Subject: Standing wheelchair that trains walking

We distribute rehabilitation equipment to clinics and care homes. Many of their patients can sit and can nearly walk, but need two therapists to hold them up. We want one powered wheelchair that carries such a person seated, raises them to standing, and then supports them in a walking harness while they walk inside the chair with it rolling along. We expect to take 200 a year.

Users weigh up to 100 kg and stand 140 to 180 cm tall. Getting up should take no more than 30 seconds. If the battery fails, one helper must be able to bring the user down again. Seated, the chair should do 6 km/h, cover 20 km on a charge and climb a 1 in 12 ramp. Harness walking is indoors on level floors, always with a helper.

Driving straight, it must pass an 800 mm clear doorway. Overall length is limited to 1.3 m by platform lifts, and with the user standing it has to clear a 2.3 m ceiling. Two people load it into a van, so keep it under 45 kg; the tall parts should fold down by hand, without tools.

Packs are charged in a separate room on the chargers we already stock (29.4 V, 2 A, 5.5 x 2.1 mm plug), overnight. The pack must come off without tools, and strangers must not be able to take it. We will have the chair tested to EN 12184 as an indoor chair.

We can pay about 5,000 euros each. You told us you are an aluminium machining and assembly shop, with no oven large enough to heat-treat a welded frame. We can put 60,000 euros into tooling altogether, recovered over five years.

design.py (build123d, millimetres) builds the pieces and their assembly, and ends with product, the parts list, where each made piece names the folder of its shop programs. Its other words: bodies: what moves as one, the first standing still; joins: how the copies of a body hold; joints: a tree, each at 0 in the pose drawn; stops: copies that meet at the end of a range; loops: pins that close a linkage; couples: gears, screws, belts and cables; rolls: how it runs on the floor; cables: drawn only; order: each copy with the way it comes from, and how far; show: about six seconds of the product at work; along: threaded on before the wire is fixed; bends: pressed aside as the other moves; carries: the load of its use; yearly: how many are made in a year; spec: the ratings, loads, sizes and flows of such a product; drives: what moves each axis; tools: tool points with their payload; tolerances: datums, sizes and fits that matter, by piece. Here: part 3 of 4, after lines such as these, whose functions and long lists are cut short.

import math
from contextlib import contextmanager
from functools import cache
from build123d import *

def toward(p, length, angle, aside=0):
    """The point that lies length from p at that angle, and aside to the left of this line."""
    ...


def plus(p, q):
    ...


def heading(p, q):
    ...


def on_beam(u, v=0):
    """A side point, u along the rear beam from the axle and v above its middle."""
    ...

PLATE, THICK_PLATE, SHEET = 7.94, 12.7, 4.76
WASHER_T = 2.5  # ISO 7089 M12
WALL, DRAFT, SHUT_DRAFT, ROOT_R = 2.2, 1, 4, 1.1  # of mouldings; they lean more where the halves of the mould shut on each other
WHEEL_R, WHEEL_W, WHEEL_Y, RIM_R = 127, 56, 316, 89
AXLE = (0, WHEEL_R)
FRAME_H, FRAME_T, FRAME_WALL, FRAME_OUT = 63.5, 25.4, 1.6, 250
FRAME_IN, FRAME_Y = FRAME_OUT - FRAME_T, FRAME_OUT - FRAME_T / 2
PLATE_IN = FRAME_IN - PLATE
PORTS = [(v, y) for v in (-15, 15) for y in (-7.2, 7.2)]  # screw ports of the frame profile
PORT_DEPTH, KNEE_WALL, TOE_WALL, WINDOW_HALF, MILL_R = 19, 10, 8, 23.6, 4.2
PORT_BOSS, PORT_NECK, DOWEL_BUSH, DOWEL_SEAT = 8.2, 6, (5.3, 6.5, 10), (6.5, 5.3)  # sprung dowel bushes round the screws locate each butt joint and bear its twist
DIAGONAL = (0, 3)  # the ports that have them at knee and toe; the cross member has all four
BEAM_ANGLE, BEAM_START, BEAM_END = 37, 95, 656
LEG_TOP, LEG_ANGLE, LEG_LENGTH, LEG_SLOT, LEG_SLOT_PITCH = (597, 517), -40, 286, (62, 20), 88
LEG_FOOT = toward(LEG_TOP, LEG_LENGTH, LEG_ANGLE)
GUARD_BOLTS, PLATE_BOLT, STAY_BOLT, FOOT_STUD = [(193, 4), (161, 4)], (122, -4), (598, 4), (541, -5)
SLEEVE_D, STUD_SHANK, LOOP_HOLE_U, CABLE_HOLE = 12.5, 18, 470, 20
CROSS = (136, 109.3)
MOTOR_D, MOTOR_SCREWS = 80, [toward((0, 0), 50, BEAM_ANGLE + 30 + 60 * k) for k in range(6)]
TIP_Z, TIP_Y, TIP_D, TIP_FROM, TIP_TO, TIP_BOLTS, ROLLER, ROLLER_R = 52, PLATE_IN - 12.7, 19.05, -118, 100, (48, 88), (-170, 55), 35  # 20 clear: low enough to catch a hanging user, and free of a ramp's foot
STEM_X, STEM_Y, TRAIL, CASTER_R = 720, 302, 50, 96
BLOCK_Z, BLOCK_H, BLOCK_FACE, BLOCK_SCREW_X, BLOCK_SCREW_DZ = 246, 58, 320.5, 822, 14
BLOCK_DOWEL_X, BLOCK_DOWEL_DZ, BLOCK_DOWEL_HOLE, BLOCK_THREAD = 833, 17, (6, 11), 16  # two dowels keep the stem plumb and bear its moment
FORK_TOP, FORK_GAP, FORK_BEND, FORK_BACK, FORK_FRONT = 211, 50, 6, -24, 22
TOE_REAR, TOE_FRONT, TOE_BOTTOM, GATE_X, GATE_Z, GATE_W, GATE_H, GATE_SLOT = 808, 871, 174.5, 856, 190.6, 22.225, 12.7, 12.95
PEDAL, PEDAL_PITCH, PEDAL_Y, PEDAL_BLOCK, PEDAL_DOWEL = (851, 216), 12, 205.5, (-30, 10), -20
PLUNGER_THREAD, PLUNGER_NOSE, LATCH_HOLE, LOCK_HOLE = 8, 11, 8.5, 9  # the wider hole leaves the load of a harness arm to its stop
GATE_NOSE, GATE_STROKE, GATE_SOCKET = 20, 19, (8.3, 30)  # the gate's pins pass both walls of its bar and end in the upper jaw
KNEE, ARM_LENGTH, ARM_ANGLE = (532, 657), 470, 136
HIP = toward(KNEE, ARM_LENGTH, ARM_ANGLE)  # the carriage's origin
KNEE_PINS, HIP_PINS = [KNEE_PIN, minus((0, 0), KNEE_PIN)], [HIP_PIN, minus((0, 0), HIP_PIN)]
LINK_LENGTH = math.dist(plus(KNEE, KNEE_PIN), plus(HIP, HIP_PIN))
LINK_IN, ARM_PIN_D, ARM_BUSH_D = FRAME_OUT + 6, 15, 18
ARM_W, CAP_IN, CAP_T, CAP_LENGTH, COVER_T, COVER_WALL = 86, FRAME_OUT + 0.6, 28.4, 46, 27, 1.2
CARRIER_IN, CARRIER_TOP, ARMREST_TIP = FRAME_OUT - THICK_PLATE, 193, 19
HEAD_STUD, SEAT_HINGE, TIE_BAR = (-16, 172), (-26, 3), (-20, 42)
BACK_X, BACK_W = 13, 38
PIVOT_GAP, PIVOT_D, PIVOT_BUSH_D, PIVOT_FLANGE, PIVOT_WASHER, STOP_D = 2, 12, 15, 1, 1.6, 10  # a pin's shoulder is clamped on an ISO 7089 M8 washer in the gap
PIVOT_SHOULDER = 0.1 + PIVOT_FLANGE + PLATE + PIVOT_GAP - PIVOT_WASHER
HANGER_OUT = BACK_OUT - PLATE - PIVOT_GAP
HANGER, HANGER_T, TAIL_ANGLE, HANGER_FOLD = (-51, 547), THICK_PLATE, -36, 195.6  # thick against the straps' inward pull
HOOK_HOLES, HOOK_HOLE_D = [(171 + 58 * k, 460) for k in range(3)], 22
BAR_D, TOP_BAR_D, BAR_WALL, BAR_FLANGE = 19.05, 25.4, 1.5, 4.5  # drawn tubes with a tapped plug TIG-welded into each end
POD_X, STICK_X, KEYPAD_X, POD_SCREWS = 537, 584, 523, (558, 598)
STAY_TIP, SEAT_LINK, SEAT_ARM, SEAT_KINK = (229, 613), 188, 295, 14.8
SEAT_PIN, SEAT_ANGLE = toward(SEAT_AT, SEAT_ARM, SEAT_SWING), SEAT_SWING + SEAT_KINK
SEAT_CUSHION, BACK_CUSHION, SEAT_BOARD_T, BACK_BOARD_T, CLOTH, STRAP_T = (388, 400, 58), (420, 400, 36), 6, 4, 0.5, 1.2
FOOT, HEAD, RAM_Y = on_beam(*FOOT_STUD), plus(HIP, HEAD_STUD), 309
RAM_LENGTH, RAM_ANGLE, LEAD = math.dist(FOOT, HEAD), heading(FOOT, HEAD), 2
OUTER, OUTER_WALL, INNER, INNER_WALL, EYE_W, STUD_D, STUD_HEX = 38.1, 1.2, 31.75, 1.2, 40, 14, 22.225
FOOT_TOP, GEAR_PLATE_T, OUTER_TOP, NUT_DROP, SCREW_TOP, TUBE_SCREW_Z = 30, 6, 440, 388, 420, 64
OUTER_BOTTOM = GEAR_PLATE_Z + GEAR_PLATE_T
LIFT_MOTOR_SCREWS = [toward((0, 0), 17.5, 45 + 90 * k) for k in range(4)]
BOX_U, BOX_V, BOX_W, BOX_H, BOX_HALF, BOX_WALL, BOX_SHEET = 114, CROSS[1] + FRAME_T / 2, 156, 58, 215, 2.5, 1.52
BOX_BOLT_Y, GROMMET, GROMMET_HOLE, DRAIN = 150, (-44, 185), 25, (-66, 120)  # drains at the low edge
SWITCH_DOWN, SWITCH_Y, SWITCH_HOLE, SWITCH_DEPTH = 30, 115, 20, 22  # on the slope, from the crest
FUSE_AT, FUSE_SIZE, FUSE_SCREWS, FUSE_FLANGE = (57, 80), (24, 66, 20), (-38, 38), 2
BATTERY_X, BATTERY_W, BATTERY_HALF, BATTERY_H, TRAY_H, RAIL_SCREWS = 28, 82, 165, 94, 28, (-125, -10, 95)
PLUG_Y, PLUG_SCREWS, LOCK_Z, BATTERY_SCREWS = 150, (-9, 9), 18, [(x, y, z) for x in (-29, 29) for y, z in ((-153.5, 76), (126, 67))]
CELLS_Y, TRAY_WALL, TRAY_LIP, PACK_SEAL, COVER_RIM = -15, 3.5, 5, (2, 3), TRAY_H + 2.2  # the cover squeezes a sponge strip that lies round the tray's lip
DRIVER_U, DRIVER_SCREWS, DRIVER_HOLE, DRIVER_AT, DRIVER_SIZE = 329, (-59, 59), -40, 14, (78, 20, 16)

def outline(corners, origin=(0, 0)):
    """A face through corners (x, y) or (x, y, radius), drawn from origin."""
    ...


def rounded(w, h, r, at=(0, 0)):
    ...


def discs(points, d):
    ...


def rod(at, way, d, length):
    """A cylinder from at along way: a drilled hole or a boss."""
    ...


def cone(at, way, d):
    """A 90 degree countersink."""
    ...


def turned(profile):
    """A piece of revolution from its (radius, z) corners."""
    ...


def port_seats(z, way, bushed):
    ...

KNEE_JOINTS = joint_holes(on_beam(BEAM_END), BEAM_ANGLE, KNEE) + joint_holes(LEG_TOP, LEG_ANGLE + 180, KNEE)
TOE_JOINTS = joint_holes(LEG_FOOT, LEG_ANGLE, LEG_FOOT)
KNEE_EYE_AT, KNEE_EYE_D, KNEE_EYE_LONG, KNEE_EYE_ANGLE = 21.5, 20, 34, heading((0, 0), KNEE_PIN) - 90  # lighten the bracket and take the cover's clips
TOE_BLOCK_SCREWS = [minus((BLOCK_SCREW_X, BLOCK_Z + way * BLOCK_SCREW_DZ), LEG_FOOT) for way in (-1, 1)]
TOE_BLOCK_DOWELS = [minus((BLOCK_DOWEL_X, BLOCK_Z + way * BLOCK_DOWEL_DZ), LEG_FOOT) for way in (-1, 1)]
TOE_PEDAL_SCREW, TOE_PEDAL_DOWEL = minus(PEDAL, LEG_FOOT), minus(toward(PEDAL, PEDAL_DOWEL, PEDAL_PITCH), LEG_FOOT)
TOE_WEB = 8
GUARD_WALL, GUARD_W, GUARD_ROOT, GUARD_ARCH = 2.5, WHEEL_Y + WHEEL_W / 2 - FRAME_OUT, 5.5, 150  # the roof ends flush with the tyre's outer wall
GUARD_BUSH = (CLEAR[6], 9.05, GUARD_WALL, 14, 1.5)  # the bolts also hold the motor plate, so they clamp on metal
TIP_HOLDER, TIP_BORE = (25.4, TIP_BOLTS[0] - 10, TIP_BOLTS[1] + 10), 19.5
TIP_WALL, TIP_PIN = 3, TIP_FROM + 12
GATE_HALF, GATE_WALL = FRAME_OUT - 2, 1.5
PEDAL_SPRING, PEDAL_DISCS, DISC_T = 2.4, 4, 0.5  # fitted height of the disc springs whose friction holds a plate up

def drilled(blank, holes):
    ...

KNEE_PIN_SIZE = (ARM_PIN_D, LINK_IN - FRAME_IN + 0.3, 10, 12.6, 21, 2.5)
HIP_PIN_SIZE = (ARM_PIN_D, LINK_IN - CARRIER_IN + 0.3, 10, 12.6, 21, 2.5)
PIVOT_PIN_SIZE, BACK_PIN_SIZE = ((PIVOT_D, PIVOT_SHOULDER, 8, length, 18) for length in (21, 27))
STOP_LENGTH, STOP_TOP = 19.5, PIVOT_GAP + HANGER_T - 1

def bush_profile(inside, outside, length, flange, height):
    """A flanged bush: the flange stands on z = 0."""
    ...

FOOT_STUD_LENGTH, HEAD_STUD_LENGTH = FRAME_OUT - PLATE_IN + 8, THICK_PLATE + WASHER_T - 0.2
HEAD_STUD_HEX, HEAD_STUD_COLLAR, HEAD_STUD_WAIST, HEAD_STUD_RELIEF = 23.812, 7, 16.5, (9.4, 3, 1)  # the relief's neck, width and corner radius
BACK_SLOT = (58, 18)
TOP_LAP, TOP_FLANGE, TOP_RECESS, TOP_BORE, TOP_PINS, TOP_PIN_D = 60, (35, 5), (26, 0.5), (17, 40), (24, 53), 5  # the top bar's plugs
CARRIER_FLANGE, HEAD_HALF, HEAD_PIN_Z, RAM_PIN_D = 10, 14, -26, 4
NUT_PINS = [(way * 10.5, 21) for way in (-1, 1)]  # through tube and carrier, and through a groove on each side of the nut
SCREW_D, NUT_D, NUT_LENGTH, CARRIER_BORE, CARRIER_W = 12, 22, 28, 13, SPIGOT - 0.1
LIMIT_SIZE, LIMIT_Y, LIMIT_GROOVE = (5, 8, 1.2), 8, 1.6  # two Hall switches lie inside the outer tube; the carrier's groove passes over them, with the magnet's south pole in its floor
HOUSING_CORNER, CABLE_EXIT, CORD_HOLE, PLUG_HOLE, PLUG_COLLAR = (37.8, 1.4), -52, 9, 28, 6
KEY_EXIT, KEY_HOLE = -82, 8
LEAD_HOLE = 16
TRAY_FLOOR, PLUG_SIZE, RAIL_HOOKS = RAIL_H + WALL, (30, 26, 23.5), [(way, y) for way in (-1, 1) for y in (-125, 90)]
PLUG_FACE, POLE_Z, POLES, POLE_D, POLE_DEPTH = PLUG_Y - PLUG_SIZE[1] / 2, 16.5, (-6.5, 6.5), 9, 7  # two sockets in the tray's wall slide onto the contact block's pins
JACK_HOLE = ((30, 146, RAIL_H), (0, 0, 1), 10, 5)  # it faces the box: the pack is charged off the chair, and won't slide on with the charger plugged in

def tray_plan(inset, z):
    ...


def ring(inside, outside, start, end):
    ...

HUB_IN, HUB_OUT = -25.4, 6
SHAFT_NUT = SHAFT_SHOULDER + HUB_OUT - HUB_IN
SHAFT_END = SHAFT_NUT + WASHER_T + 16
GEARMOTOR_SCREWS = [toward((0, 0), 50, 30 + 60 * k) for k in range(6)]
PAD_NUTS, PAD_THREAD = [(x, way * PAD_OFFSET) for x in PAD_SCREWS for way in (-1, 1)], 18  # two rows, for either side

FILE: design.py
def make_joystick():
    with BuildPart() as stick:
        Sphere(14)
        add(turned([(0, 10), (8, 10), (17, 13), (9, 16), (15, 20), (8, 23), (12, 27), (4, 31), (4, 37), (9, 50, 14), (7, 70, 5), (0, 70)]))
    return stick.part


def make_lift_keypad():
    with BuildPart() as keypad:
        extrude(rounded(14, 24, 5), 32)
        extrude(Pos(0, 0, 32) * rounded(22, 52, 9), 10)
        add([rod((0, y, 42), (0, 0, 1), d, 1.5) for y, d in ((-15, 12), (0, 4), (15, 12))])
        add(rod((0, 0, 0), (0, 0, 1), 5, 10), mode=Mode.SUBTRACT)
    return keypad.part


def strap(reach):
    """Round the rear rail of a slotted plate, and on under the cushion: X toward the cushion, Y outboard."""
    half, t, rail = PLATE / 2, STRAP_T, (-BACK_W / 2, -BACK_SLOT[1] / 2)
    shape = [(rail[0] - t, -half - t, t), (reach - t, -half - t), (reach - t, -80), (reach, -80), (reach, -half), (rail[1] + t, -half), (rail[1] + t, half + t, t), (rail[0] - t, half + t, t)]
    with BuildPart() as band:
        extrude(outline(shape), 19, both=True)
        extrude(rounded(rail[1] - rail[0], PLATE, 0, (sum(rail) / 2, 0)), 19, both=True, mode=Mode.SUBTRACT)
    return band.part


HOOK_TOP, HOOK_BOTTOM, RING_TOP, RING_BAR, HANGER_Y = -5.3, -96, -89.9, -138, HANGER_OUT - HANGER_T / 2


def wire_loop(corners, d):
    path = (Plane.XZ * outline(corners)).outer_wire()
    with BuildPart() as loop:
        sweep(Plane(path @ 0, z_dir=path % 0) * discs([(0, 0)], d)[0], path)
    return loop.part


HOOK_HALF, HOOK_MOUTH, GATE_WIRE = 14, (-76, -46), (-79, -43)


def make_snap_hook():
    with BuildPart() as hook:
        add(wire_loop([(x * HOOK_HALF, z, HOOK_HALF) for x, z in ((-1, HOOK_TOP), (-1, HOOK_BOTTOM), (1, HOOK_BOTTOM), (1, HOOK_TOP))], 7))
        add([rod((HOOK_HALF, 0, HOOK_MOUTH[0]), (0, 0, 1), 10, HOOK_MOUTH[1] - HOOK_MOUTH[0])] + [rod((HOOK_HALF, -5, z), (0, 1, 0), 1.56, 10) for z in GATE_WIRE], mode=Mode.SUBTRACT)
    return hook.part


def make_hook_gate():
    with BuildPart() as gate:
        add(Pos(HOOK_HALF, 0) * Rot(0, 0, 90) * wire_loop([(x, GATE_WIRE[k], 1.2) for x, k in ((-4.8, 1), (-4.8, 0), (4.8, 0), (4.8, 1))], 1.5))
    return gate.part


def make_harness_ring():
    return wire_loop([(-26, RING_TOP, 26), (-26, RING_BAR, 6), (26, RING_BAR, 6), (26, RING_TOP, 26)], 5)


TRUNK_X, WAIST, BRACE_X, BRACE_Y, CROTCH = 12, (-930, -845), 96, 80, (34, -1170)


def make_harness():
    """Chest belt, waist belt and four suspension straps with their pads and buckles, from the middle between the hook holes."""
    band = lambda x, y, z, turn, size=(38, 2.6, 0): Pos(x, y, z) * Rot(0, 0, turn) * rounded(*size)
    with BuildPart() as harness:
        for low, high in ((-760, -655), WAIST):
            with BuildSketch(Plane.XY.offset(low)):
                with Locations((TRUNK_X, 0)):
                    Ellipse(114, 167)
                    Ellipse(106, 159, mode=Mode.SUBTRACT)
            extrude(amount=high - low)
            extrude(band(TRUNK_X + 115, 0, (low + high) / 2 - 22, 90, (56, 12, 3)), 44)  # front buckle
        for s in (-1, 1):
            extrude(Plane.YZ * outline([(s * HANGER_Y - 5, RING_BAR + 5, 4), (s * HANGER_Y - 5, RING_BAR - 18), (s * HANGER_Y + 5, RING_BAR - 18), (s * HANGER_Y + 5, RING_BAR + 5, 4)]), 19.5, both=True)
            for way, x, z in ((1, 84, -555), (-1, -68, -485)):
                belt, top = (TRUNK_X + way * BRACE_X, s * BRACE_Y), (x, s * 118, z, -s * way * 40)
                loft([band(0, s * (HANGER_Y + 2 * way), RING_BAR - 14, 0), band(*top), band(*belt, -665, -s * way * 69), band(*belt, WAIST[0] + 5, -s * way * 69)], ruled=True)
                loft([band(*top, (58, 7, 3)), band(*belt, -665, -s * way * 69, (58, 7, 3))], ruled=True)  # shoulder pad
            extrude(band(84, s * 118, -573, -s * 40, (46, 12, 2)), 36)  # shoulder buckle
            extrude(band(TRUNK_X + BRACE_X + 3, s * BRACE_Y, WAIST[0] + 4, -s * 69, (46, 14, 2)), 32)  # buckle of the leg strap
            add(rod((-20, s * HANGER_Y, RING_BAR), (1, 0, 0), 5.1, 40), mode=Mode.SUBTRACT)
    return harness.part


def make_leg_strap():
    """From the front of the waist belt under the crotch to its back, about the trunk's axis."""
    inward, low = CROTCH
    loop = lambda out, top: outline([(-BRACE_X - out, top), (-BRACE_X - out, low - out, 90 + out), (BRACE_X + out, low - out, 90 + out), (BRACE_X + out, top)])
    with BuildPart() as band:
        extrude(Plane.XZ * (loop(STRAP_T / 2, WAIST[0]) - loop(-STRAP_T / 2, WAIST[0] + 1)), 120, both=True)
        extrude(Plane.YZ * outline([(BRACE_Y - 19, WAIST[0]), (inward - 19, low - 1), (inward + 19, low - 1), (BRACE_Y + 19, WAIST[0])]), 120, both=True, mode=Mode.INTERSECT)
    return band.part


BELT_W, BELT_FRONT, BELT_Z, BUCKLE = 48, 296, 20, (16, 56, 54)
BELT_POST, BELT_EYE = (146, 169), (161.5, 177.5)  # where it wraps the post between a carrier's first two slots


def make_lap_belt():
    """About the carriage's origin. It runs from its anchor straps under the armrests down round the hips."""
    t, front, (low, high) = STRAP_T, BELT_POST[1], BELT_EYE
    course = lambda inset, start: [(start, CARRIER_IN - inset, 0), (front + 12 - 0.4 * inset, CARRIER_IN - inset, 20 - inset), (BELT_FRONT - inset, 135 - 0.45 * inset, 80 - inset)]
    hips = lambda *size: outline([(x, -y, r) for x, y, r in course(*size)] + course(*size)[::-1])
    top, bottom = BELT_Z + BELT_W / 2, BELT_Z - BELT_W / 2
    fall = [(front, high), (front, low - 38), (BELT_FRONT - 14, bottom), (BELT_FRONT + 1, bottom), (BELT_FRONT + 1, top), (BELT_FRONT - 2, top), (front + 8, high)]
    with BuildPart() as belt:
        extrude(hips(0, front + t) - hips(t, front), high, both=True)
        extrude(Plane.XZ * outline(fall), FRAME_OUT, both=True, mode=Mode.INTERSECT)
    return belt.part


def make_anchor_strap():
    """Looped round the carrier's post; it comes box-stitched to the lap belt."""
    (rear, front), (low, high) = BELT_POST, BELT_EYE
    with BuildPart() as band:
        with BuildSketch(Plane(((rear + front) / 2, 0, low))):
            Rectangle(front - rear + 2 * STRAP_T, THICK_PLATE + 2 * STRAP_T)
            Rectangle(front - rear, THICK_PLATE, mode=Mode.SUBTRACT)
        extrude(amount=high - low)
    return band.part


def make_belt_buckle():
    deep, wide, high = BUCKLE
    with BuildPart() as buckle:
        extrude(Plane.YZ.offset(BELT_FRONT) * rounded(wide, high, 9, (0, BELT_Z)), deep)
        fillet(buckle.edges().group_by(Axis.X)[-1], 4)
        extrude(Plane.YZ.offset(BELT_FRONT + deep) * rounded(26, 28, 5, (0, BELT_Z)), 2)  # release button
    return buckle.part


def make_battery_cells():
    """42 cells of 18650 in two holders, with the protection board on top."""
    with BuildPart() as block:
        add([rod((-32.5, 19 * (i - 6.5), 9.5 + 19 * k), (1, 0, 0), 18.3, 65) for i in range(14) for k in range(3)])
        extrude([Plane.YZ.offset(x) * rounded(266, 57, 3, (0, 28.5)) for x in (-34, 27)], 7)
        extrude(Pos(0, 0, 57) * rounded(64, 120, 2, (0, -23)), 7)
    return block.part

def make_contact_block():
    """Two shrouded pins face the battery; the leads go down through its spigot."""
    face = -PLUG_SIZE[1] / 2
    with BuildPart() as block:
        extrude(rounded(*PLUG_SIZE[:2], 2), PLUG_SIZE[2])
        add(rod((0, -3, 0), (0, 0, -1), LEAD_HOLE - 0.2, 4))
        add([rod((-PLUG_SIZE[0] / 2, -3, LOCK_Z), (1, 0, 0), 5.3, 9)] + [rod((x, 8, 0), (0, 0, 1), 4, 9) for x in PLUG_SCREWS], mode=Mode.SUBTRACT)
        add([shape for x in POLES for shape in (rod((x, face, POLE_Z), (0, 1, 0), POLE_D + 1.2, POLE_DEPTH), cone((x, face, POLE_Z), (0, 1, 0), POLE_D + 2.8))], mode=Mode.SUBTRACT)
        add([rod((x, face + POLE_DEPTH, POLE_Z), (0, -1, 0), 4, POLE_DEPTH - 1) for x in POLES])
    return block.part


def make_fuse_block():
    wide, long, high = FUSE_SIZE
    with BuildPart() as block:
        extrude(rounded(wide, long + 20, 4), FUSE_FLANGE)
        extrude(rounded(wide, long, 2), high)
        extrude(rounded(wide, wide, 2, (0, (long - wide) / 2)), 40)  # relay
        add([rod((0, y, 0), (0, 0, 1), 3.3, FUSE_FLANGE) for y in FUSE_SCREWS], mode=Mode.SUBTRACT)
    return block.part


def box_of(x, y, z):
    with BuildPart() as box:
        extrude(rounded(x, y, 1), z)
    return box.part


def thread(male, d, pitch, start, end):
    return {"male": male, "d": d, "pitch": pitch, "from": list(start), "to": list(end)}


# ---------------------------------------------------------------- pieces

GREY, BLACK, BLUE, STEEL = "#7b797e paint", "#2b2c2d plastic", "#2f6fd0 plastic", "zinc steel"
A6061, A6063, A5052, A7075, BRONZE, ACETAL, PIN_STEEL = "aluminium 6061-T6", "aluminium 6063-T6", "aluminium 5052-H32", "aluminium 7075-T6", "phosphor bronze", "acetal (POM)", "alloy steel 42CrMo4"
MADE = [
    (A6063, GREY, "Right beam, Left beam, Front leg, Cross member"),
    (A6061, GREY, "Right toe bracket, Left toe bracket, Motor plate, Seat stay, Caster block, Footplate hinge, Armrest carrier, Joystick bracket, Seat bracket, Seat link"),
    (A6061, GREY, "Back bar, Back bar plug, Top bar, Seat bar, Seat bar plug"), (A6061, "#7b797e aluminium", "Carriage bar, Carriage bar plug, Gate bar"),
    (A7075, GREY, "Knee bracket"),
    (A6061, "#aaa7ab paint", "Back plate, Harness arm"),
    (A6061, "aluminium", "Beam sleeve, Anti tip holder, Stem spacer, Fork spacer, Lift link, Foot block, Gear plate, Gear post, Top bar plug, Battery rail, Rail spacer"),
    (A6063, "aluminium", "Arm cover, Outer tube, Inner tube"),
    (A5052, "aluminium", "Box base, Caster fork"), ("ABS V0", BLUE, "Box lid"), ("PP-GF30", "#161616 plastic", "Right mudguard, Left mudguard"),
    (A7075, "aluminium", "Foot stud, Screw gear, Anti tip tube"),
    (PIN_STEEL, STEEL, "Knee pin, Hip pin, Pivot pin, Back pin, Stop pin, Head stud"), (PIN_STEEL, "blackened steel", "Caster stem"),
    (BRONZE, "bronze", "Knee bush, Hip bush, Pivot bush"),
    (ACETAL, BLACK, "Seat bush, Nut carrier, Head block"), (ACETAL, "white plastic", "Motor gear"),
    ("PP-GF30", BLACK, "Right footplate, Left footplate"), ("ABS", BLACK, "Arm cap, Actuator housing, Actuator lid"), ("ABS V0", BLACK, "Battery tray, Battery cover, Tray liner"),
    ("ABS V0", "#2f7fe0 plastic", "Driver cover"), ("PA12", BLACK, "Guide collar, Pivot plug, Beam cap, Knee cover"),
    ("plywood", "birch", "Seat board, Back board"), ("foam", "grey foam", "Seat foam, Back foam"), ("fabric", "#232324 fabric", "Seat cover, Back cover, Seat gusset, Back gusset"),
    ("FR4", "green plastic", "Control board"),
]
pieces = {name: {"folder": name.lower().replace(" ", "_"), "material": material, "finish": finish} for material, finish, names in MADE for name in names.split(", ")}

GEARMOTOR = "brushless wheelchair gear motor 24 V 250 W, 32:1, 16 N m, with Hall sensors, spring brake 2 N m and release lever with switch"
LIFT_MOTOR = "DC gear motor 42 mm, 24 V 80 W, 10:1, with two-channel Hall encoder and suppression capacitors"
DRIVE_WHEEL, CASTER_WHEEL = "wheelchair drive wheel 10 inch, airless tyre, keyed bore 17", "caster wheel 192 x 46, solid tyre, two 608 bearings"
ROLLER_UNIT, PLUNGER, SCREW_UNIT = "anti-tip castor 70 mm with fork and stem", "long-stroke spring index plunger M12x1.5, pin 8 x 20, with pull ring and rest position", "lead screw Tr12x2, whirled, ends machined, with cross-grooved bronze nut"
SNAP_HOOK, KEY_LOCK = "snap hook 100 x 7 with a sprung wire gate", "sealed snap-in key lock 14 mm with push bolt"
LATCH, LIMIT_SWITCH = "self-engaging spring index plunger M12x1.5, hardened pin 8, with pull ring, no rest position", "unipolar Hall limit switch 8 x 5 x 1.2 on a flat lead, 5 V"
LOCK_PIN = "sprung lock pin 8, captive in an M12x1.5 sleeve, with a long wire bail and rest position"
JOYSTICK = "wheelchair joystick module 24 V with keys, display and a latching on/off key on its own two wires"
HARNESS, LAP_BELT = "walking harness with leg straps and rings, 130 kg", "wheelchair lap belt 48 mm with push-button buckle and anchor straps"
BOUGHT = [  # piece, what is ordered, material, finish, grams
    ("Gearmotor", GEARMOTOR, "aluminium", "aluminium", 1350), ("Brake cover", GEARMOTOR, "plastic", BLACK, 330), ("Brake lever", GEARMOTOR, "plastic", "#c8202a plastic", 10), ("Gearmotor shaft", GEARMOTOR, "steel", "steel", 160),
    ("Drive rim", DRIVE_WHEEL, "aluminium", "#d8d8d8 paint", 520), ("Drive tyre", DRIVE_WHEEL, "rubber", "black rubber", 680), ("Hub cap", "hub cap 52 mm", "plastic", "chrome", 10),
    ("Caster rim", CASTER_WHEEL, "aluminium", "#d8d8d8 paint", 170), ("Caster tyre", CASTER_WHEEL, "rubber", "black rubber", 330), ("Caster axle", CASTER_WHEEL, "steel", "steel", 24),
    ("Roller fork", ROLLER_UNIT, "aluminium", "aluminium", 45), ("Anti tip roller", ROLLER_UNIT, "plastic", BLACK, 55),
    ("Tube plug", "ribbed plug for 13 mm tube", "LDPE", BLACK, 1.5), ("Gate plug", "short ribbed plug for 7/8 x 1/2 inch tube", "LDPE", BLACK, 1), ("Reflector", "self-adhesive reflector 102 x 27", "acrylic", "#e8281e plastic", 10),
    ("Plunger body", PLUNGER, "stainless steel", "stainless steel", 14), ("Plunger pin", PLUNGER, "stainless steel", "stainless steel", 24),
    ("Lock sleeve", LOCK_PIN, "stainless steel", "stainless steel", 11), ("Lock pin", LOCK_PIN, "stainless steel", "stainless steel", 18), ("Lock bail", LOCK_PIN, "stainless steel", "stainless steel", 5),
    ("Guard bush", "headed compression limiter M6, 9 x 2.5", "aluminium", "aluminium", 0.7),
    ("Latch body", LATCH, "stainless steel", "stainless steel", 12), ("Latch pin", LATCH, "stainless steel", "stainless steel", 18),
    ("Dowel bush", "slotted spring dowel bush 6.5 x 10 for M5", "spring steel", STEEL, 0.85),
    ("Lift motor", LIFT_MOTOR, "steel", "steel", 480), ("Lift motor shaft", LIFT_MOTOR, "steel", "steel", 28),
    ("Lead screw", SCREW_UNIT, "steel", "steel", 295), ("Lead nut", SCREW_UNIT, "bronze", "bronze", 62),
    ("Gear key", "parallel key DIN 6885 A 4x4x14", "steel", "steel", 1),
    ("Inline plug", "sealed in-line plug and socket, 8 poles, 10 A, keyed", "plastic", BLACK, 12), ("Small plug", "sealed in-line plug and socket, 2 poles, 2 A, keyed", "plastic", BLACK, 5),
    ("Cable clip", "self-adhesive clip for two cables", "plastic", BLACK, 1),
    ("Eye bush", "plain sleeve bearing ISO 3547 14x16x20, wrapped bronze", "phosphor bronze", "bronze", 8), ("Large washer", "large washer ISO 7093 M6", "stainless steel", "stainless steel", 3),
    ("Disc springs", "stack of 4 disc springs DIN 2093 B12.5, free 3.4, 280 N at 2.4", "spring steel", "blackened steel", 1.5),
    ("Home switch", LIMIT_SWITCH, "plastic", BLACK, 0.1), ("Top switch", LIMIT_SWITCH, "plastic", BLACK, 0.1),
    ("Armrest pad", "wheelchair armrest pad 430 x 48, PU foam on a steel strip", "PU", BLACK, 190),
    ("Joystick pod", JOYSTICK, "plastic", "#3a3c3b plastic", 300), ("Joystick", JOYSTICK, "plastic", BLACK, 25), ("Lift keypad", "two-key pad with lamp, 5 V", "plastic", BLACK, 25),
    ("Seat strap", "hook-and-loop strap 38 x 180", "webbing", "black fabric", 6), ("Back strap", "hook-and-loop strap 38 x 170", "webbing", "black fabric", 6),
    ("Seat piping", "piping cord 2.4 mm, 0.9 m", "fabric", "#3a3a3c fabric", 2.3), ("Back piping", "piping cord 2.4 mm, 0.95 m", "fabric", "#3a3a3c fabric", 2.4), ("Zip", "coil zip 6 x 380", "fabric", "black fabric", 5),
    ("Stow strap", "hook-and-loop tie 10 x 250", "webbing", "black fabric", 2), ("Lap belt", LAP_BELT, "webbing", "black fabric", 55), ("Anchor strap", LAP_BELT, "webbing", "black fabric", 3), ("Belt buckle", LAP_BELT, "plastic", BLACK, 70),
    ("Snap hook", SNAP_HOOK, "stainless steel", "stainless steel", 60), ("Hook gate", SNAP_HOOK, "spring steel", "stainless steel", 1.2), ("Harness ring", HARNESS, "stainless steel", "stainless steel", 25), ("Harness", HARNESS, "webbing", "#262626 fabric", 720),
    ("Leg strap", HARNESS, "webbing", "#262626 fabric", 30),
    ("Battery cells", "lithium battery 7S6P 25.2 V 15.6 Ah with 60 A protection board, 80 A fuse, 3 A charging fuse and thermistor", "plastic", "#b040c0 plastic", 2050),
    ("Contact block", "sealed battery connector block, 2 pins, 60 A", "plastic", BLACK, 30), ("Battery socket", "sealed snap-in shrouded power socket 9 mm, 60 A", "plastic", BLACK, 5),
    ("Battery lock", KEY_LOCK, "zinc", "chrome", 22), ("Lock bolt", KEY_LOCK, "steel", "steel", 3),
    ("Charging jack", "sealed snap-in charging socket 5.5 x 2.1 with cap, 3 A", "plastic", BLACK, 5), ("Master switch", "sealed snap-in round rocker switch 20 mm, 24 V 10 A, with lamp", "plastic", BLACK, 12),
    ("Fuse block", "distribution block with main relay 24 V 80 A, breakers 50 A, 2 x 30 A and 25 A that stay open until switched off, and control fuse 2 A", "plastic", BLACK, 110),
    ("Grommet", "rubber grommet 25 x 19", "rubber", "black rubber", 3),
    ("Cord grommet", "strain relief grommet for 6 mm cable, hole 9", "rubber", "black rubber", 1), ("Cable bush", "snap bushing 20 x 17.5", "PA6", BLACK, 1),
    ("Battery seal", "self-adhesive soft EPDM sponge strip 2 x 3, ends bonded", "foam", "black rubber", 0.8), ("Bolt seal", "self-adhesive EPDM sponge washer 5 x 12 x 1.5", "foam", "black rubber", 0.1),
    ("Vent patch", "self-adhesive vent membrane 10 mm", "plastic", "white plastic", 0.1), ("Key hole plug", "rubber blanking plug, hole 8", "rubber", "black rubber", 0.5),
    ("Wheel driver", "brushless motor driver 24 V 15 A, 30 A peak, with inputs for two-way PWM speed, current limit (6 A a volt) and run (low: ramped stop), and outputs for current, speed and ready", "aluminium", "aluminium", 55),
]
pieces |= {name: {"bought": order, "material": material, "finish": finish, "grams": grams} for name, order, material, finish, grams in BOUGHT}
pieces |= {"Small bearing inner": {"bought": "BEARING 6001"}, "Small bearing outer": {"bought": "BEARING 6001"}, "Foot bearing inner": {"bought": "BEARING 6201"}, "Foot bearing outer": {"bought": "BEARING 6201"},
           "Magnet": {"bought": "MAGNET 6x3"}, "Standoff": {"bought": "STANDOFF M3x8"}, "Clinch nut": {"bought": "CLINCH M3"},
           "Washer M4": {"bought": "ISO7089 M4"}, "Washer M8": {"bought": "ISO7089 M8"}, "Washer M12": {"bought": "ISO7089 M12"}}
FASTENERS = {"Frame screw": "ISO4762 M5x25", "Plate screw": "ISO7380 M5x25", "Motor screw": "ISO7380 M5x16", "Pod screw": "ISO7380 M5x16", "Bracket screw": "ISO7380 M5x35", "Pad screw": "ISO7380 M5x55", "Box bolt": "ISO7380 M5x35", "Rail screw": "ISO10642 M4x20",
             "Beam bolt": "ISO7380 M6x35", "Guard bolt": "ISO7380 M6x40", "End screw": "ISO7380 M6x10", "Bar screw": "ISO10642 M6x25", "Block screw": "ISO7380 M8x20", "Axle bolt": "ISO7380 M8x70",
             "Post screw": "ISO10642 M4x30", "Lift motor screw": "ISO10642 M4x12", "Tube screw": "ISO7380 M4x8", "Box screw": "ISO7380 M3x8",
             "Short tapping screw": "TAPPING 2.9x6.5", "Tapping screw": "TAPPING 2.9x13", "Nut M4": "ISO10511 M4", "Nut M5": "ISO10511 M5", "Nut M8": "ISO10511 M8", "Nut M12": "ISO10511 M12", "Thin nut M10": "ISO4035 M10", "Thin nut M12": "ISO4035 M12",
             "Knee dowel": "ISO2338 8x35", "Short dowel": "ISO2338 8x22", "Hinge dowel": "ISO2338 6x35", "Footplate pin": "ISO2338 6x60", "Ram pin": "ISO2338 4x32", "Roller pin": "ISO2338 4x18",
             "Block dowel": "ISO2338 6x18", "Top bar pin": "ISO2338 5x26"}
LOCKED = ("Frame screw, Plate screw, Motor screw, Pad screw, Bracket screw, Beam bolt, Guard bolt, End screw, Bar screw, Block screw, Post screw, Lift motor screw, Thin nut M10, Thin nut M12, "
          "Knee pin, Hip pin, Back pin, Head stud").split(", ")  # go in with medium-strength thread lock; the dowels go in with retaining compound
pieces |= {name: {"bought": size} for name, size in FASTENERS.items()}
pieces["Gearmotor"]["threads"] = [thread(False, 5, 0.8, (*p, 0), (*p, 8)) for p in GEARMOTOR_SCREWS]
pieces["Gearmotor shaft"]["threads"] = [thread(True, 12, 1.75, (0, 0, SHAFT_END), (0, 0, SHAFT_NUT - 1))]
for name in ("Plunger body", "Latch body", "Lock sleeve"):
    pieces[name]["threads"] = [thread(True, 12, 1.5, (0, 0, 0), (0, 0, -PLUNGER_THREAD))]
pieces["Lift motor"]["threads"] = [thread(False, 4, 0.7, (*p, 0), (*p, 8)) for p in LIFT_MOTOR_SCREWS]
pieces["Lift motor shaft"]["threads"] = [thread(False, 6, 1, (0, 0, FOOT_TOP - OUTER_BOTTOM + 0.2), (0, 0, FOOT_TOP - OUTER_BOTTOM + 12))]
pieces["Lead screw"]["threads"] = [thread(True, 10, 1.5, (0, 0, FOOT_TOP - 17), (0, 0, FOOT_TOP - 9.5)), thread(False, 6, 1, (0, 0, SCREW_TOP), (0, 0, SCREW_TOP - 12))]
pieces["Armrest pad"]["threads"] = [thread(False, 5, 0.8, (*p, CARRIER_TOP), (*p, CARRIER_TOP + PAD_THREAD)) for p in PAD_NUTS]
pieces["Joystick pod"]["threads"] = [thread(False, 5, 0.8, (x - POD_X, 0, 0), (x - POD_X, 0, 10)) for x in POD_SCREWS]
pieces["Lift keypad"]["threads"] = [thread(False, 5, 0.8, (0, 0, 0), (0, 0, 10))]
pieces["Contact block"]["threads"] = [thread(False, 4, 0.7, (x, 8, 0), (x, 8, 9)) for x in PLUG_SCREWS]
PIN_THREAD = 14  # the M8 pins are plain where they bear in the plates
for name, (_, shoulder, size, length, _, *relief) in (("Knee pin", KNEE_PIN_SIZE), ("Hip pin", HIP_PIN_SIZE), ("Pivot pin", PIVOT_PIN_SIZE), ("Back pin", BACK_PIN_SIZE)):
    pieces[name]["threads"] = [thread(True, size, {8: 1.25, 10: 1.5}[size], (0, 0, -shoulder - length), (0, 0, -shoulder - (relief[0] if relief else length - PIN_THREAD)))]
pieces["Stop pin"]["threads"] = [thread(True, 8, 1.25, (0, 0, -STOP_LENGTH), (0, 0, PIN_THREAD - STOP_LENGTH))]
pieces["Head stud"]["threads"] = [thread(True, 12, 1.75, (0, 0, -HEAD_STUD_LENGTH), (0, 0, -HEAD_STUD_RELIEF[1]))]
pieces["Lift link"]["threads"] = [thread(False, 10, 1.5, (x, 0, -THICK_PLATE / 2), (x, 0, THICK_PLATE / 2)) for x in (-LINK_LENGTH / 2, LINK_LENGTH / 2)]
pieces["Armrest carrier"]["threads"] = [thread(False, 12, 1.75, (*HEAD_STUD, -THICK_PLATE / 2), (*HEAD_STUD, THICK_PLATE / 2))]
pieces["Top bar plug"]["threads"] = [thread(False, 8, 1.25, (0, 0, TOP_FLANGE[1] - TOP_RECESS[1]), (0, 0, TOP_BORE[1] - TOP_LAP + 3))]
for name in ("Seat strap", "Back strap", "Stow strap", "Lap belt", "Anchor strap", "Leg strap", "Seat piping", "Back piping", "Seat cover", "Back cover", "Seat gusset", "Back gusset", "Zip", "Hook gate"):
    pieces[name]["flexible"] = True


def make_small_bearing_inner():
    return ring(12, 17.1, 0, 8)


def make_small_bearing_outer():
    return ring(17.7, 28, 0, 8)


def make_foot_bearing_inner():
    return ring(12, 18.4, 0, 10)


def make_foot_bearing_outer():
    return ring(19, 32, 0, 10)


def make_lead_nut():
    return drilled(ring(SCREW_D + 0.1, NUT_D - 0.04, 0, NUT_LENGTH), [((-NUT_D, y, z), (1, 0, 0), RAM_PIN_D + 0.1, 2 * NUT_D) for y, z in NUT_PINS])


def make_eye_bush():
    return ring(STUD_D + 0.03, 16.06, 0, EYE_W / 2)


def make_large_washer():
    return ring(6.4, 18, 0, 1.6)


def make_guard_bush():
    return turned(bush_profile(*GUARD_BUSH))


def make_clinch_nut():
    return turned([(1.5, -0.9), (2.1, -0.9), (2.1, 0), (3.15, 0), (3.15, 1.5), (1.5, 1.5)])


def make_washer_m4():
    return ring(4.3, 9, 0, 0.8)


def make_washer_m8():
    return ring(8.4, 16, 0, PIVOT_WASHER)


def make_washer_m12():
    return ring(13, 24, 0, WASHER_T)


def make_disc_springs():
    """In series; as fitted, each is pressed 0.25 flatter than it lies free."""
    t, rise = DISC_T, PEDAL_SPRING / PEDAL_DISCS - DISC_T
    with BuildPart() as stack:
        for k in range(PEDAL_DISCS):
            z, inner, outer = k * PEDAL_SPRING / PEDAL_DISCS, rise * (k % 2), rise * (k % 2 == 0)
            add(turned([(3.1, z + inner), (3.4, z + inner), (5.95, z + outer), (6.25, z + outer), (6.25, z + outer + t), (5.95, z + outer + t), (3.4, z + inner + t), (3.1, z + inner + t)]))
    return stack.part


def make_home_switch():
    return box_of(*LIMIT_SIZE)


def make_top_switch():
    return box_of(*LIMIT_SIZE)


def make_dowel_bush():
    inside, outside, length = DOWEL_BUSH
    with BuildPart() as bush:
        add(ring(inside, outside, -length / 2, length / 2))
        extrude(rounded(outside, 0.6, 0, (outside / 2, 0)), length, both=True, mode=Mode.SUBTRACT)
    return bush.part


def make_magnet():
    return turned([(0, 0), (3, 0), (3, 3), (0, 3)])


def make_standoff():
    return ring(3, 4.2, 0, 8)


def make_seat_strap():
    return strap(BACK_W / 2)


def make_back_strap():
    return strap(BAR_D / 2)


STOW_W = 10


def make_stow_strap():
    """Ties a folded harness arm to the back bar; while the arm is up it lies wound round the bar."""
    return ring(BAR_D + 0.1, BAR_D + 0.1 + 2 * STRAP_T, 0, STOW_W)


def barbed(r, wall, length):
    """The body of a snap-in panel part, up to its flange."""
    return [(r - 0.1, -length), (r - 0.1, -wall - 4), (r + 0.4, -wall - 0.05), (r - 0.1, -wall - 0.05), (r - 0.1, 0)]


def make_tube_plug():
    r = TIP_D / 2 - TIP_WALL + 0.04
    return turned([(0, -8), (r - 0.5, -8), (r, -7), (r, 0), (TIP_D / 2, 0), (TIP_D / 2, 2.5, 2), (0, 2.5)])


def make_gate_plug():
    """Covers the sawn end of the gate bar."""
    with BuildPart() as plug:
        extrude(rounded(GATE_W, GATE_H, 2), 1.5)
        fillet(plug.edges().group_by(Axis.Z)[-1], 1)
        extrude(rounded(GATE_W - 2 * GATE_WALL + 0.08, GATE_H - 2 * GATE_WALL + 0.08, 1), -5.5)
    return plug.part


LOCK_LENGTH, LOCK_THROW = 22.3, 9


def make_battery_lock():
    return turned([(0, -4), (2.55, -4), (2.55, -LOCK_LENGTH), *barbed(7, TRAY_WALL + 0.4, LOCK_LENGTH), (8.5, 0), (8.5, 2), (0, 2)])


def make_lock_bolt():
    return turned([(0, -33), (2.5, -33), (2.5, -4 - LOCK_THROW), (0, -4 - LOCK_THROW)])


SOCKET_FACE, SOCKET_TAIL = PLUG_FACE - 0.4 - WALL, 8


def make_battery_socket():
    """Snaps in from inside the tray; its nose reaches into the contact block."""
    nose = PLUG_FACE + POLE_DEPTH - 0.3 - SOCKET_FACE
    return turned([(0, -1), (2.02, -1), (2.02, -nose), *barbed(POLE_D / 2, WALL + 0.2, nose), (5.5, 0), (5.5, 1.2), (3.5, 1.2), (3.5, SOCKET_TAIL), (0, SOCKET_TAIL)])


def make_charging_jack():
    r = JACK_HOLE[2] / 2
    return turned([(0, -12), *barbed(r, WALL, 12), (r + 1.5, 0), (r + 1.5, 3, 1), (0, 3)])


def make_battery_seal():
    wide, high = PACK_SEAL
    with BuildPart() as seal:
        extrude(tray_plan(0.2, TRAY_H) - tray_plan(0.2 + wide, TRAY_H), high, dir=(0, 0, 1))
    return seal.part


def make_bolt_seal():
    """Squeezed between the lock's end and the tray's wall."""
    return ring(5, 12, -LOCK_LENGTH - 1, 0.5 - LOCK_LENGTH)


def make_vent_patch():
    return turned([(0, 0), (5, 0), (5, 0.4), (0, 0.4)])


def make_master_switch():
    with BuildPart() as switch:
        add(turned([(0, -SWITCH_DEPTH), *barbed(SWITCH_HOLE / 2, BOX_WALL, SWITCH_DEPTH), (12.5, 0), (12.5, 3), (0, 3)]))
        extrude(Plane.XZ * outline([(-9, 2), (9, 2), (9, 11, 1), (0, 6, 8), (-9, 5, 1)]), 7, both=True)
    return switch.part


def make_grommet():
    r = GROMMET_HOLE / 2
    return turned([(r - 3, -2), (r + 2, -2), (r + 2, 0), (r, 0), (r, BOX_SHEET), (r + 2, BOX_SHEET), (r + 2, BOX_SHEET + 2), (r - 3, BOX_SHEET + 2)])


def make_cord_grommet():
    r = CORD_HOLE / 2
    return turned([(3, -5), (6.5, -5), (6.5, -3), (r, -3), (r, 0.1), (6.5, 0.1), (6.5, 2), (r, 3), (3.9, 14), (3, 14)])


def make_key_hole_plug():
    r = KEY_HOLE / 2
    return turned([(0, -4.5), (r - 0.5, -4.5), (r + 0.8, -2.7), (r, -2.7), (r, 0.1), (r + 1.5, 0.1), (r + 1, 1.6), (0, 1.6)])


def make_cable_bush():
    r = CABLE_HOLE / 2
    return turned([(8.75, -3.5), (r - 0.4, -3.5), (r + 0.4, -FRAME_WALL - 0.05), (r - 0.1, -FRAME_WALL - 0.05), (r - 0.1, 0), (11.5, 0), (11.5, 1.2), (8.75, 1.2)])


def make_inline_plug():
    return turned([(3.05, -24), (4.2, -24), (6, -14), (6, -4), (7, -4), (7, 4), (6, 4), (6, 14), (4.2, 24), (3.05, 24)])


def make_small_plug():
    return turned([(1.55, -24), (2.6, -24), (4.2, -14), (4.2, -4), (5, -4), (5, 4), (4.2, 4), (4.2, 14), (2.6, 24), (1.55, 24)])


def make_cable_clip():
    with BuildPart() as clip:
        extrude(Plane.YZ * (rounded(12, 8, 1, (-3, 4)) - discs([(0, 4)], 3.1) - discs([(-5, 4)], 5.1)), 6, both=True)
    return clip.part


def make_wheel_driver():
    return box_of(*DRIVER_SIZE)


# ---------------------------------------------------------------- assembly: places, bodies, joins and order

SIDES = {"right": -1, "left": 1}
X, Y, Z = (1, 0, 0), (0, 1, 0), (0, 0, 1)
places, bodies, joins, steps, joints, loops, couples, drives, stops, bends, wheels = {}, {"base": []}, [], [[]], [], [], [], [], [], [], []


def xyz(p, y):
    return [p[0], y, p[1]]


def side(p, y, turn=0):
    """For a plate that lies in the side plane."""
    return Pos(p[0], y, p[1]) * Rot(90, 0, 0) * Rot(0, 0, turn)


def axial(p, y, way, x_dir=X):
    """For a screw, pin or bush across the chair, with its +Z toward way * y."""
    return Plane(xyz(p, y), x_dir, (0, way, 0)).location


def upright(p, y, angle):
    """Y across the chair, X at that angle in the side plane."""
    return Pos(p[0], y, p[1]) * Rot(0, -angle, 0)


def facing(frame, at, way):
    return frame * Plane(at, z_dir=way).location


def point(frame, *at):
    return list((frame * Pos(*at)).position)


def way_of(frame, way=Z):
    return [round(b - a, 6) for a, b in zip(point(frame, 0, 0, 0), point(frame, *way))]


def scaled(way, k):
    return [k * v for v in way]


def titled(piece):
    return piece + ", thread lock" * (piece in LOCKED)


def copy_of(piece, body, place):
    places.setdefault(piece, []).append(place)
    bodies.setdefault(body, []).append(name := f"{titled(piece)}-{len(places[piece])}")
    return name


def step(names, way, travel=60, **words):
    steps[-1].append({"put": names, **words} if words or not steps[-1] else {"put": names, "from": list(way), "travel": travel})
    return names


def put(piece, body, place, way=None, travel=60, **words):
    """One copy, brought in from way, or from its own +Z."""
    return step([copy_of(piece, body, place)], way or way_of(place), travel, **words)[0]


def put_all(piece, body, row, travel=60):
    return step([copy_of(piece, body, place) for place in row], way_of(row[0]), travel)


def put_unit(parts, place, way=None, travel=60, **words):
    return step([copy_of(piece, body, place) for piece, body in parts], way or way_of(place), travel, **words)


@contextmanager
def group(name, way, travel):
    """What is built on the bench, and then brought in whole."""
    steps.append([])
    yield
    inner = steps.pop()
    steps[-1] += [{"group": name, "steps": inner}, {"put": ["@" + name], "from": list(way), "travel": travel}]


def join(kind, base, *others):
    joins.extend([other, base, kind] for other in others)
    return others[0]


def hinge(name, on, moves, at, axis=Y, **words):
    joints.append({"name": name, "type": "hinge", "on": on, "moves": moves, "at": list(at), "axis": list(axis), **words})


def plunger(name, body, place, fixed, *moving, stroke=PLUNGER_NOSE + 0.5):
    case, pin, *bails = put_unit([(fixed, body), *((piece, name) for piece in moving)], place, travel=40)
    joins.extend([bail, pin, "linked"] for bail in bails)
    # Pulled and turned a quarter, a plunger rests clear, which frees the hand. The backrest's latches can't be parked: they ride on the carrier's face
    # and spring in by themselves, upright into their holes and folded behind its rear edge. Springs and rest notch lie inside the units
    joints.append({"name": name, "type": "slide", "on": body, "moves": name, "at": point(place, 0, 0, 0), "axis": way_of(place), "range": [0, stroke], "holds_by": [case, pin]})
    return pin


def pivot_bush(plate_copy, body, p, face, way):
    """The flange lies on the plate's face toward way * y; gives the place of the pin, which comes from the same side."""
    join("press", plate_copy, put("Pivot bush", body, axial(p, face, way), travel=15))
    return axial(p, face + way * (PIVOT_FLANGE + 0.1), way)


def pivot_pin(piece, body, pin, thickness=None):
    """The washer slides into the gap between the plates, and the pin goes through all three; behind a plate of that thickness comes a nut."""
    put("Washer M8", body, washer := pin * Pos(0, 0, -PIVOT_SHOULDER - PIVOT_WASHER), X, 70)
    put(piece, body, pin)
    if thickness:
        put("Nut M8", body, washer * Pos(0, 0, -thickness) * Rot(180, 0, 0), travel=15)


def put_bar(piece, body, p, size, way=None, turn=0, pins=()):
    """A tube with its plugs: TIG-welded all round before the coat, or bonded and cross-pinned where the end bears a moment and must keep its temper."""
    with group(f"{piece.lower()} {len(places.get(piece, [])) + 1}", way or X, 60):
        bar = put(piece, body, frame := side(p, 0, turn))
        join("glue" if pins else "weld", bar, *(put(f"{piece} plug", body, axial(p, s * size[0], s, way_of(frame, X))) for s in SIDES.values()))
        if pins:
            join("press", bar, *put_all("Top bar pin", body, [facing(frame, at, along) * Pos(0, 0, -0.3) for at, along, *_ in pins], 30))
    return bar


def dowel_bushes(tube, frame, z, way, bushed=DIAGONAL):
    """Driven half their length into the ports at the tube's end."""
    join("press", tube, *put_all("Dowel bush", "base", [facing(frame, at, scaled(into, -1)) for at, into, *_ in port_seats(z, way, bushed)], 15))


def joint_screws(frame, holes, wall):
    """Brought into the bracket's window from the side, then along the tube."""
    for at, way in holes:
        place = facing(frame, at, way) * Pos(0, 0, wall)
        put("Frame screw", "base", place, path=[scaled(way_of(place), 25.3), [0, math.copysign(30, place.position.Y - frame.position.Y), 0]])


BOX = upright(on_beam(BOX_U, BOX_V), 0, BEAM_ANGLE)
BATTERY = BOX * Pos(BATTERY_X, 0, BOX_H)
CARRIAGE = upright(HIP, 0, 0)
SEAT = upright(SEAT_PIN, 0, SEAT_ANGLE)
HANGER_AT = plus(HIP, HANGER)
HOOK_AT = plus(HANGER_AT, HOOK_HOLES[1])
ARM_AT = lambda s: Plane(xyz(KNEE, s * CAP_IN), xyz(toward((0, 0), 1, ARM_ANGLE), 0), (0, s, 0)).location
RAM_AT = lambda s: upright(FOOT, s * RAM_Y, RAM_ANGLE - 90)
ALONG_ARM, ALONG_BEAM = xyz(toward((0, 0), 1, ARM_ANGLE), 0), xyz(toward((0, 0), 1, BEAM_ANGLE), 0)
named = {}  # copies that joints and loads refer to


def build_side_frame(hand, s):
    out, down_leg = (0, s, 0), xyz(toward((0, 0), 1, LEG_ANGLE), 0)
    put("Motor plate", "base", side(AXLE, s * (FRAME_IN - PLATE / 2)), out)
    put_all("Plate screw", "base", [axial(on_beam(CROSS[0] + v, CROSS[1] + y), s * FRAME_IN, s) for v, y in PORTS])
    with group(f"{hand} frame", out, 40):
        named[hand, "beam"] = put(f"{hand.title()} beam", "base", beam := Plane(xyz(AXLE, s * FRAME_Y), xyz(toward((0, 0), 1, BEAM_ANGLE + 90), 0), ALONG_BEAM).location)
        put_all("Beam sleeve", "base", [axial(on_beam(*p), s * (FRAME_OUT - FRAME_WALL), -s) for p in (*GUARD_BOLTS, PLATE_BOLT, STAY_BOLT)])
        join("glue", named[hand, "beam"], put("Beam cap", "base", beam * Pos(0, 0, BEAM_START), scaled(ALONG_BEAM, -1)))
        for v, u in ((-1, LOOP_HOLE_U), (1, DRIVER_U + DRIVER_HOLE)):
            join("snap", named[hand, "beam"], put("Cable bush", "base", facing(beam, (v * FRAME_H / 2, 0, u), (v, 0, 0))))
        dowel_bushes(named[hand, "beam"], beam, BEAM_END, -1)
        named[hand, "knee"] = knee = put("Knee bracket", "base", frame := side(KNEE, s * FRAME_Y), ALONG_BEAM)
        joint_screws(frame, KNEE_JOINTS[:4], KNEE_WALL)
        with group(f"{hand} leg", down_leg, 60):
            named[hand, "leg"] = put("Front leg", "base", leg := Plane(xyz(LEG_TOP, s * FRAME_Y), xyz(toward((0, 0), 1, LEG_ANGLE + 90), 0), down_leg).location)
            for end in ((0, 1), (LEG_LENGTH, -1)):
                dowel_bushes(named[hand, "leg"], leg, *end)
        joint_screws(frame, KNEE_JOINTS[4:], KNEE_WALL)
        named[hand, "toe"] = put(f"{hand.title()} toe bracket", "base", frame := side(LEG_FOOT, s * FRAME_Y), down_leg)
        joint_screws(frame, TOE_JOINTS, TOE_WALL)
        join("press", knee, *put_all("Knee bush", "base", [axial(plus(KNEE, p), s * FRAME_OUT, s) for p in KNEE_PINS]), put("Knee dowel", "base", axial(KNEE, s * FRAME_IN, s)))
        named[hand, "stay"] = put("Seat stay", "base", side(STAY_TIP, s * (FRAME_IN - PLATE / 2)), (0, -s, 0))
        put("Beam bolt", "base", axial(on_beam(*STAY_BOLT), s * FRAME_OUT, s))
        put("Foot stud", "base", axial(FOOT, s * FRAME_OUT, s))
        put("Thin nut M12", "base", axial(FOOT, s * PLATE_IN, -s))
        named[hand, "stay pin"] = pivot_bush(named[hand, "stay"], "base", STAY_TIP, s * FRAME_IN, s)
    put("Beam bolt", "base", axial(on_beam(*PLATE_BOLT), s * FRAME_OUT, s))


def build_mudguard(hand, s):
    """After the box, one of whose screws it hides."""
    with group(f"{hand} mudguard", (0, s, 0), 60):
        guard = put(f"{hand.title()} mudguard", "base", side(AXLE, s * FRAME_OUT))
        join("press", guard, *put_all("Guard bush", "base", seats := [axial(on_beam(*p), s * (FRAME_OUT + GUARD_WALL), s) for p in GUARD_BOLTS], 15))
    put_all("Guard bolt", "base", [seat * Pos(0, 0, GUARD_BUSH[-1]) for seat in seats])

def build_drive(hand, s):
    wheel, roller, release, spoke = f"{hand} wheel", f"{hand} roller", f"{hand} brake release", xyz(toward((0, 0), 1, 68), 0)
    motor = axial(AXLE, s * FRAME_IN, s, ALONG_BEAM)
    case, cover, lever, shaft = step([*(copy_of(p, "base", motor) for p in ("Gearmotor", "Brake cover")), copy_of("Brake lever", release, motor), copy_of("Gearmotor shaft", wheel, axial(AXLE, s * FRAME_IN, s, spoke))], (0, s, 0), 130)
    put_all("Motor screw", "base", [axial(plus(AXLE, p), s * PLATE_IN, -s) for p in MOTOR_SCREWS], 150)
    rim, tyre = put_unit([("Drive rim", wheel), ("Drive tyre", wheel)], hub := axial(AXLE, s * WHEEL_Y, s, spoke))
    put("Washer M12", wheel, hub * Pos(0, 0, HUB_OUT))
    put("Nut M12", wheel, hub * Pos(0, 0, HUB_OUT + WASHER_T))
    join("press", rim, put("Hub cap", wheel, hub * Pos(0, 0, 26)))  # it clips in; its catches are not drawn
    hinge(wheel, "base", wheel, xyz(AXLE, s * WHEEL_Y))
    hinge(release, "base", release, point(motor, 0, 0, -81), range=[0, 25], holds_by=[cover, lever])  # frees the wheel for pushing
    drives.append({"joint": wheel, "by": [case, shaft], "rated": 16, "peak": 40, "speed": 750, "brake": True})
    wheels.append([wheel, tyre])
    along_x = Plane((0, s * TIP_Y, TIP_Z), Z, X).location
    with group(f"{hand} anti-tip", (0, -s, 0), 30):
        tube = put("Anti tip tube", "base", along_x)
        put("Anti tip holder", "base", along_x)
        step([copy_of("Roller fork", "base", Pos(*xyz(ROLLER, s * TIP_Y))), copy_of("Anti tip roller", roller, axial(ROLLER, s * TIP_Y, s))], (-1, 0, 0))
        join("press", tube, put("Roller pin", "base", axial((TIP_PIN, TIP_Z), s * (TIP_Y - 9), s)), put("Tube plug", "base", along_x * Pos(0, 0, TIP_TO)))
    put_all("Beam bolt", "base", [axial((x, TIP_Z), s * (PLATE_IN - TIP_HOLDER[0]), -s) for x in TIP_BOLTS])
    hinge(roller, "base", roller, xyz(ROLLER, s * TIP_Y))


def build_caster(hand, s):
    fork, wheel, stem, axle = f"{hand} caster", f"{hand} caster wheel", Pos(STEM_X, s * STEM_Y, 0), (STEM_X - TRAIL, CASTER_R)
    low, high, cheek = BLOCK_Z - BLOCK_H / 2, BLOCK_Z + BLOCK_H / 2, FORK_GAP / 2 + SHEET
    with group(fork, (0, s, 0), 60):
        block = put("Caster block", "base", stem * Pos(0, 0, BLOCK_Z) * Rot(90 + 90 * s, 0, 0))
        join("press", block, *put_all("Block dowel", "base", [axial(plus(LEG_FOOT, p), s * (FRAME_OUT + BLOCK_DOWEL_HOLE[1] - 1), -s) for p in TOE_BLOCK_DOWELS], 20))
        bearing = [("Small bearing outer", "base"), ("Small bearing inner", fork)]
        join("press", block, put_unit(bearing, stem * Pos(0, 0, low), (0, 0, -1))[0])
        put("Stem spacer", fork, stem * Pos(0, 0, low + 8))
        join("press", block, put_unit(bearing, stem * Pos(0, 0, high - 8))[0])
        put("Caster stem", fork, stem * Pos(0, 0, high), travel=90)
        put("Fork spacer", fork, stem * Pos(0, 0, FORK_TOP), (0, 0, -1))
        put("Caster fork", fork, stem * Pos(0, 0, FORK_TOP), (0, 0, -1))
        put("Washer M12", fork, under := stem * Pos(0, 0, FORK_TOP - SHEET) * Rot(180, 0, 0))
        put("Nut M12", fork, under * Pos(0, 0, WASHER_T))
        tyre = put_unit([("Caster tyre", wheel), ("Caster rim", wheel), ("Caster axle", fork)], axial(axle, s * STEM_Y, s, xyz(toward((0, 0), 1, 38), 0)), (-1, 0, 0), 130)[0]
        put("Axle bolt", fork, axial(axle, s * (STEM_Y + cheek), s), travel=75)
        put("Nut M8", fork, axial(axle, s * (STEM_Y - cheek), -s))
        join("glue", block, put("Reflector", "base", axial((STEM_X + 57, BLOCK_Z), s * BLOCK_FACE, s)))
    put_all("Block screw", "base", [axial(plus(LEG_FOOT, p), s * (FRAME_OUT - TOE_WEB), -s) for p in TOE_BLOCK_SCREWS])
    hinge(fork, "base", fork, (STEM_X, s * STEM_Y, BLOCK_Z), Z)
    hinge(wheel, fork, wheel, xyz(axle, s * STEM_Y))
    wheels.append([wheel, tyre])


def build_footrest():
    with group("gate bar", X, 60):
        bar = put("Gate bar", "gate", side((GATE_X, GATE_Z), 0))
        join("press", bar, *(put("Gate plug", "gate", axial((GATE_X, GATE_Z), s * GATE_HALF, s)) for s in SIDES.values()))
    for hand, s in SIDES.items():
        named[hand, "gate pin"] = plunger(f"{hand} gate pin", "base", Plane((GATE_X, s * FRAME_Y, TOE_BOTTOM), Y, (0, 0, -1)).location, "Plunger body", "Plunger pin", stroke=GATE_STROKE)
        pedal, frame = f"{hand} footplate", upright(PEDAL, s * PEDAL_Y, PEDAL_PITCH)
        join("press", named[hand, "toe"], put("Hinge dowel", "base", axial(plus(LEG_FOOT, TOE_PEDAL_DOWEL), s * FRAME_OUT, -s)))
        block = put("Footplate hinge", "base", frame * Rot(90 + 90 * s, 0, 0), (0, -s, 0))
        put("Beam bolt", "base", axial(PEDAL, s * FRAME_OUT, s))
        named[hand, "footplate"] = put(f"{hand.title()} footplate", pedal, frame)
        spring = put("Disc springs", "base", facing(frame, (PEDAL_BLOCK[1], 0, 0), X), way_of(frame))
        join("press", block, put("Footplate pin", "base", facing(frame, (PEDAL_BLOCK[0] - 9.1, 0, 0), X), travel=130))
        hinge(pedal, "base", pedal, point(frame, 0, 0, 0), way_of(frame, (-s, 0, 0)), range=[0, 91], holds_by=[spring, named[hand, "footplate"]])
        stops.extend([{"joint": pedal, "at": 0, "between": [named[hand, "footplate"], named[hand, "toe"]]}, {"joint": pedal, "at": 91, "between": [named[hand, "footplate"], named[hand, "leg"]]}])
    # the bar is latched only when shut, and swings freely about the other pin when open
    hinge("gate", "base", "gate", (GATE_X, FRAME_Y, GATE_Z), Z, range=[0, 211], holds_by=[named["right", "gate pin"], bar], after={"right footplate": 90, "left footplate": 90, "right gate pin": GATE_STROKE})


LINKS = list(zip(("upper", "lower"), KNEE_PINS, HIP_PINS))


def build_arm(hand, s):
    arm, frame = f"{hand} arm", ARM_AT(s)
    put("Arm cap", arm, frame)
    for level, front, rear in LINKS:
        a, b, link = plus(KNEE, front), plus(HIP, rear), f"{hand} {level} link"
        put("Lift link", link, side(toward(a, LINK_LENGTH / 2, heading(a, b)), s * (LINK_IN + THICK_PLATE / 2), heading(a, b)), ALONG_ARM, 90)
        put("Knee pin", link, axial(a, s * (LINK_IN - KNEE_PIN_SIZE[1]), -s))
        hinge("lift" if link == "right upper link" else link, "base", link, xyz(a, s * FRAME_Y))
        if link == "right upper link":
            hinge("carriage tilt", link, "carriage", xyz(b, s * FRAME_Y))
        else:
            loops.append({"between": [link, "carriage"], "at": xyz(b, s * FRAME_Y), "axis": Y})
    join("snap", named[hand, "knee"], put("Knee cover", "base", axial(KNEE, s * FRAME_IN, -s, xyz(toward((0, 0), 1, KNEE_EYE_ANGLE), 0))))
    put("Arm cover", arm, frame * Pos(ARM_LENGTH / 2, 0, CAP_T / 2), ALONG_ARM, 460)
    hinge(arm, "base", arm, xyz(KNEE, s * FRAME_OUT))
    loops.append({"between": [arm, "carriage"], "at": xyz(HIP, s * FRAME_OUT), "axis": Y})
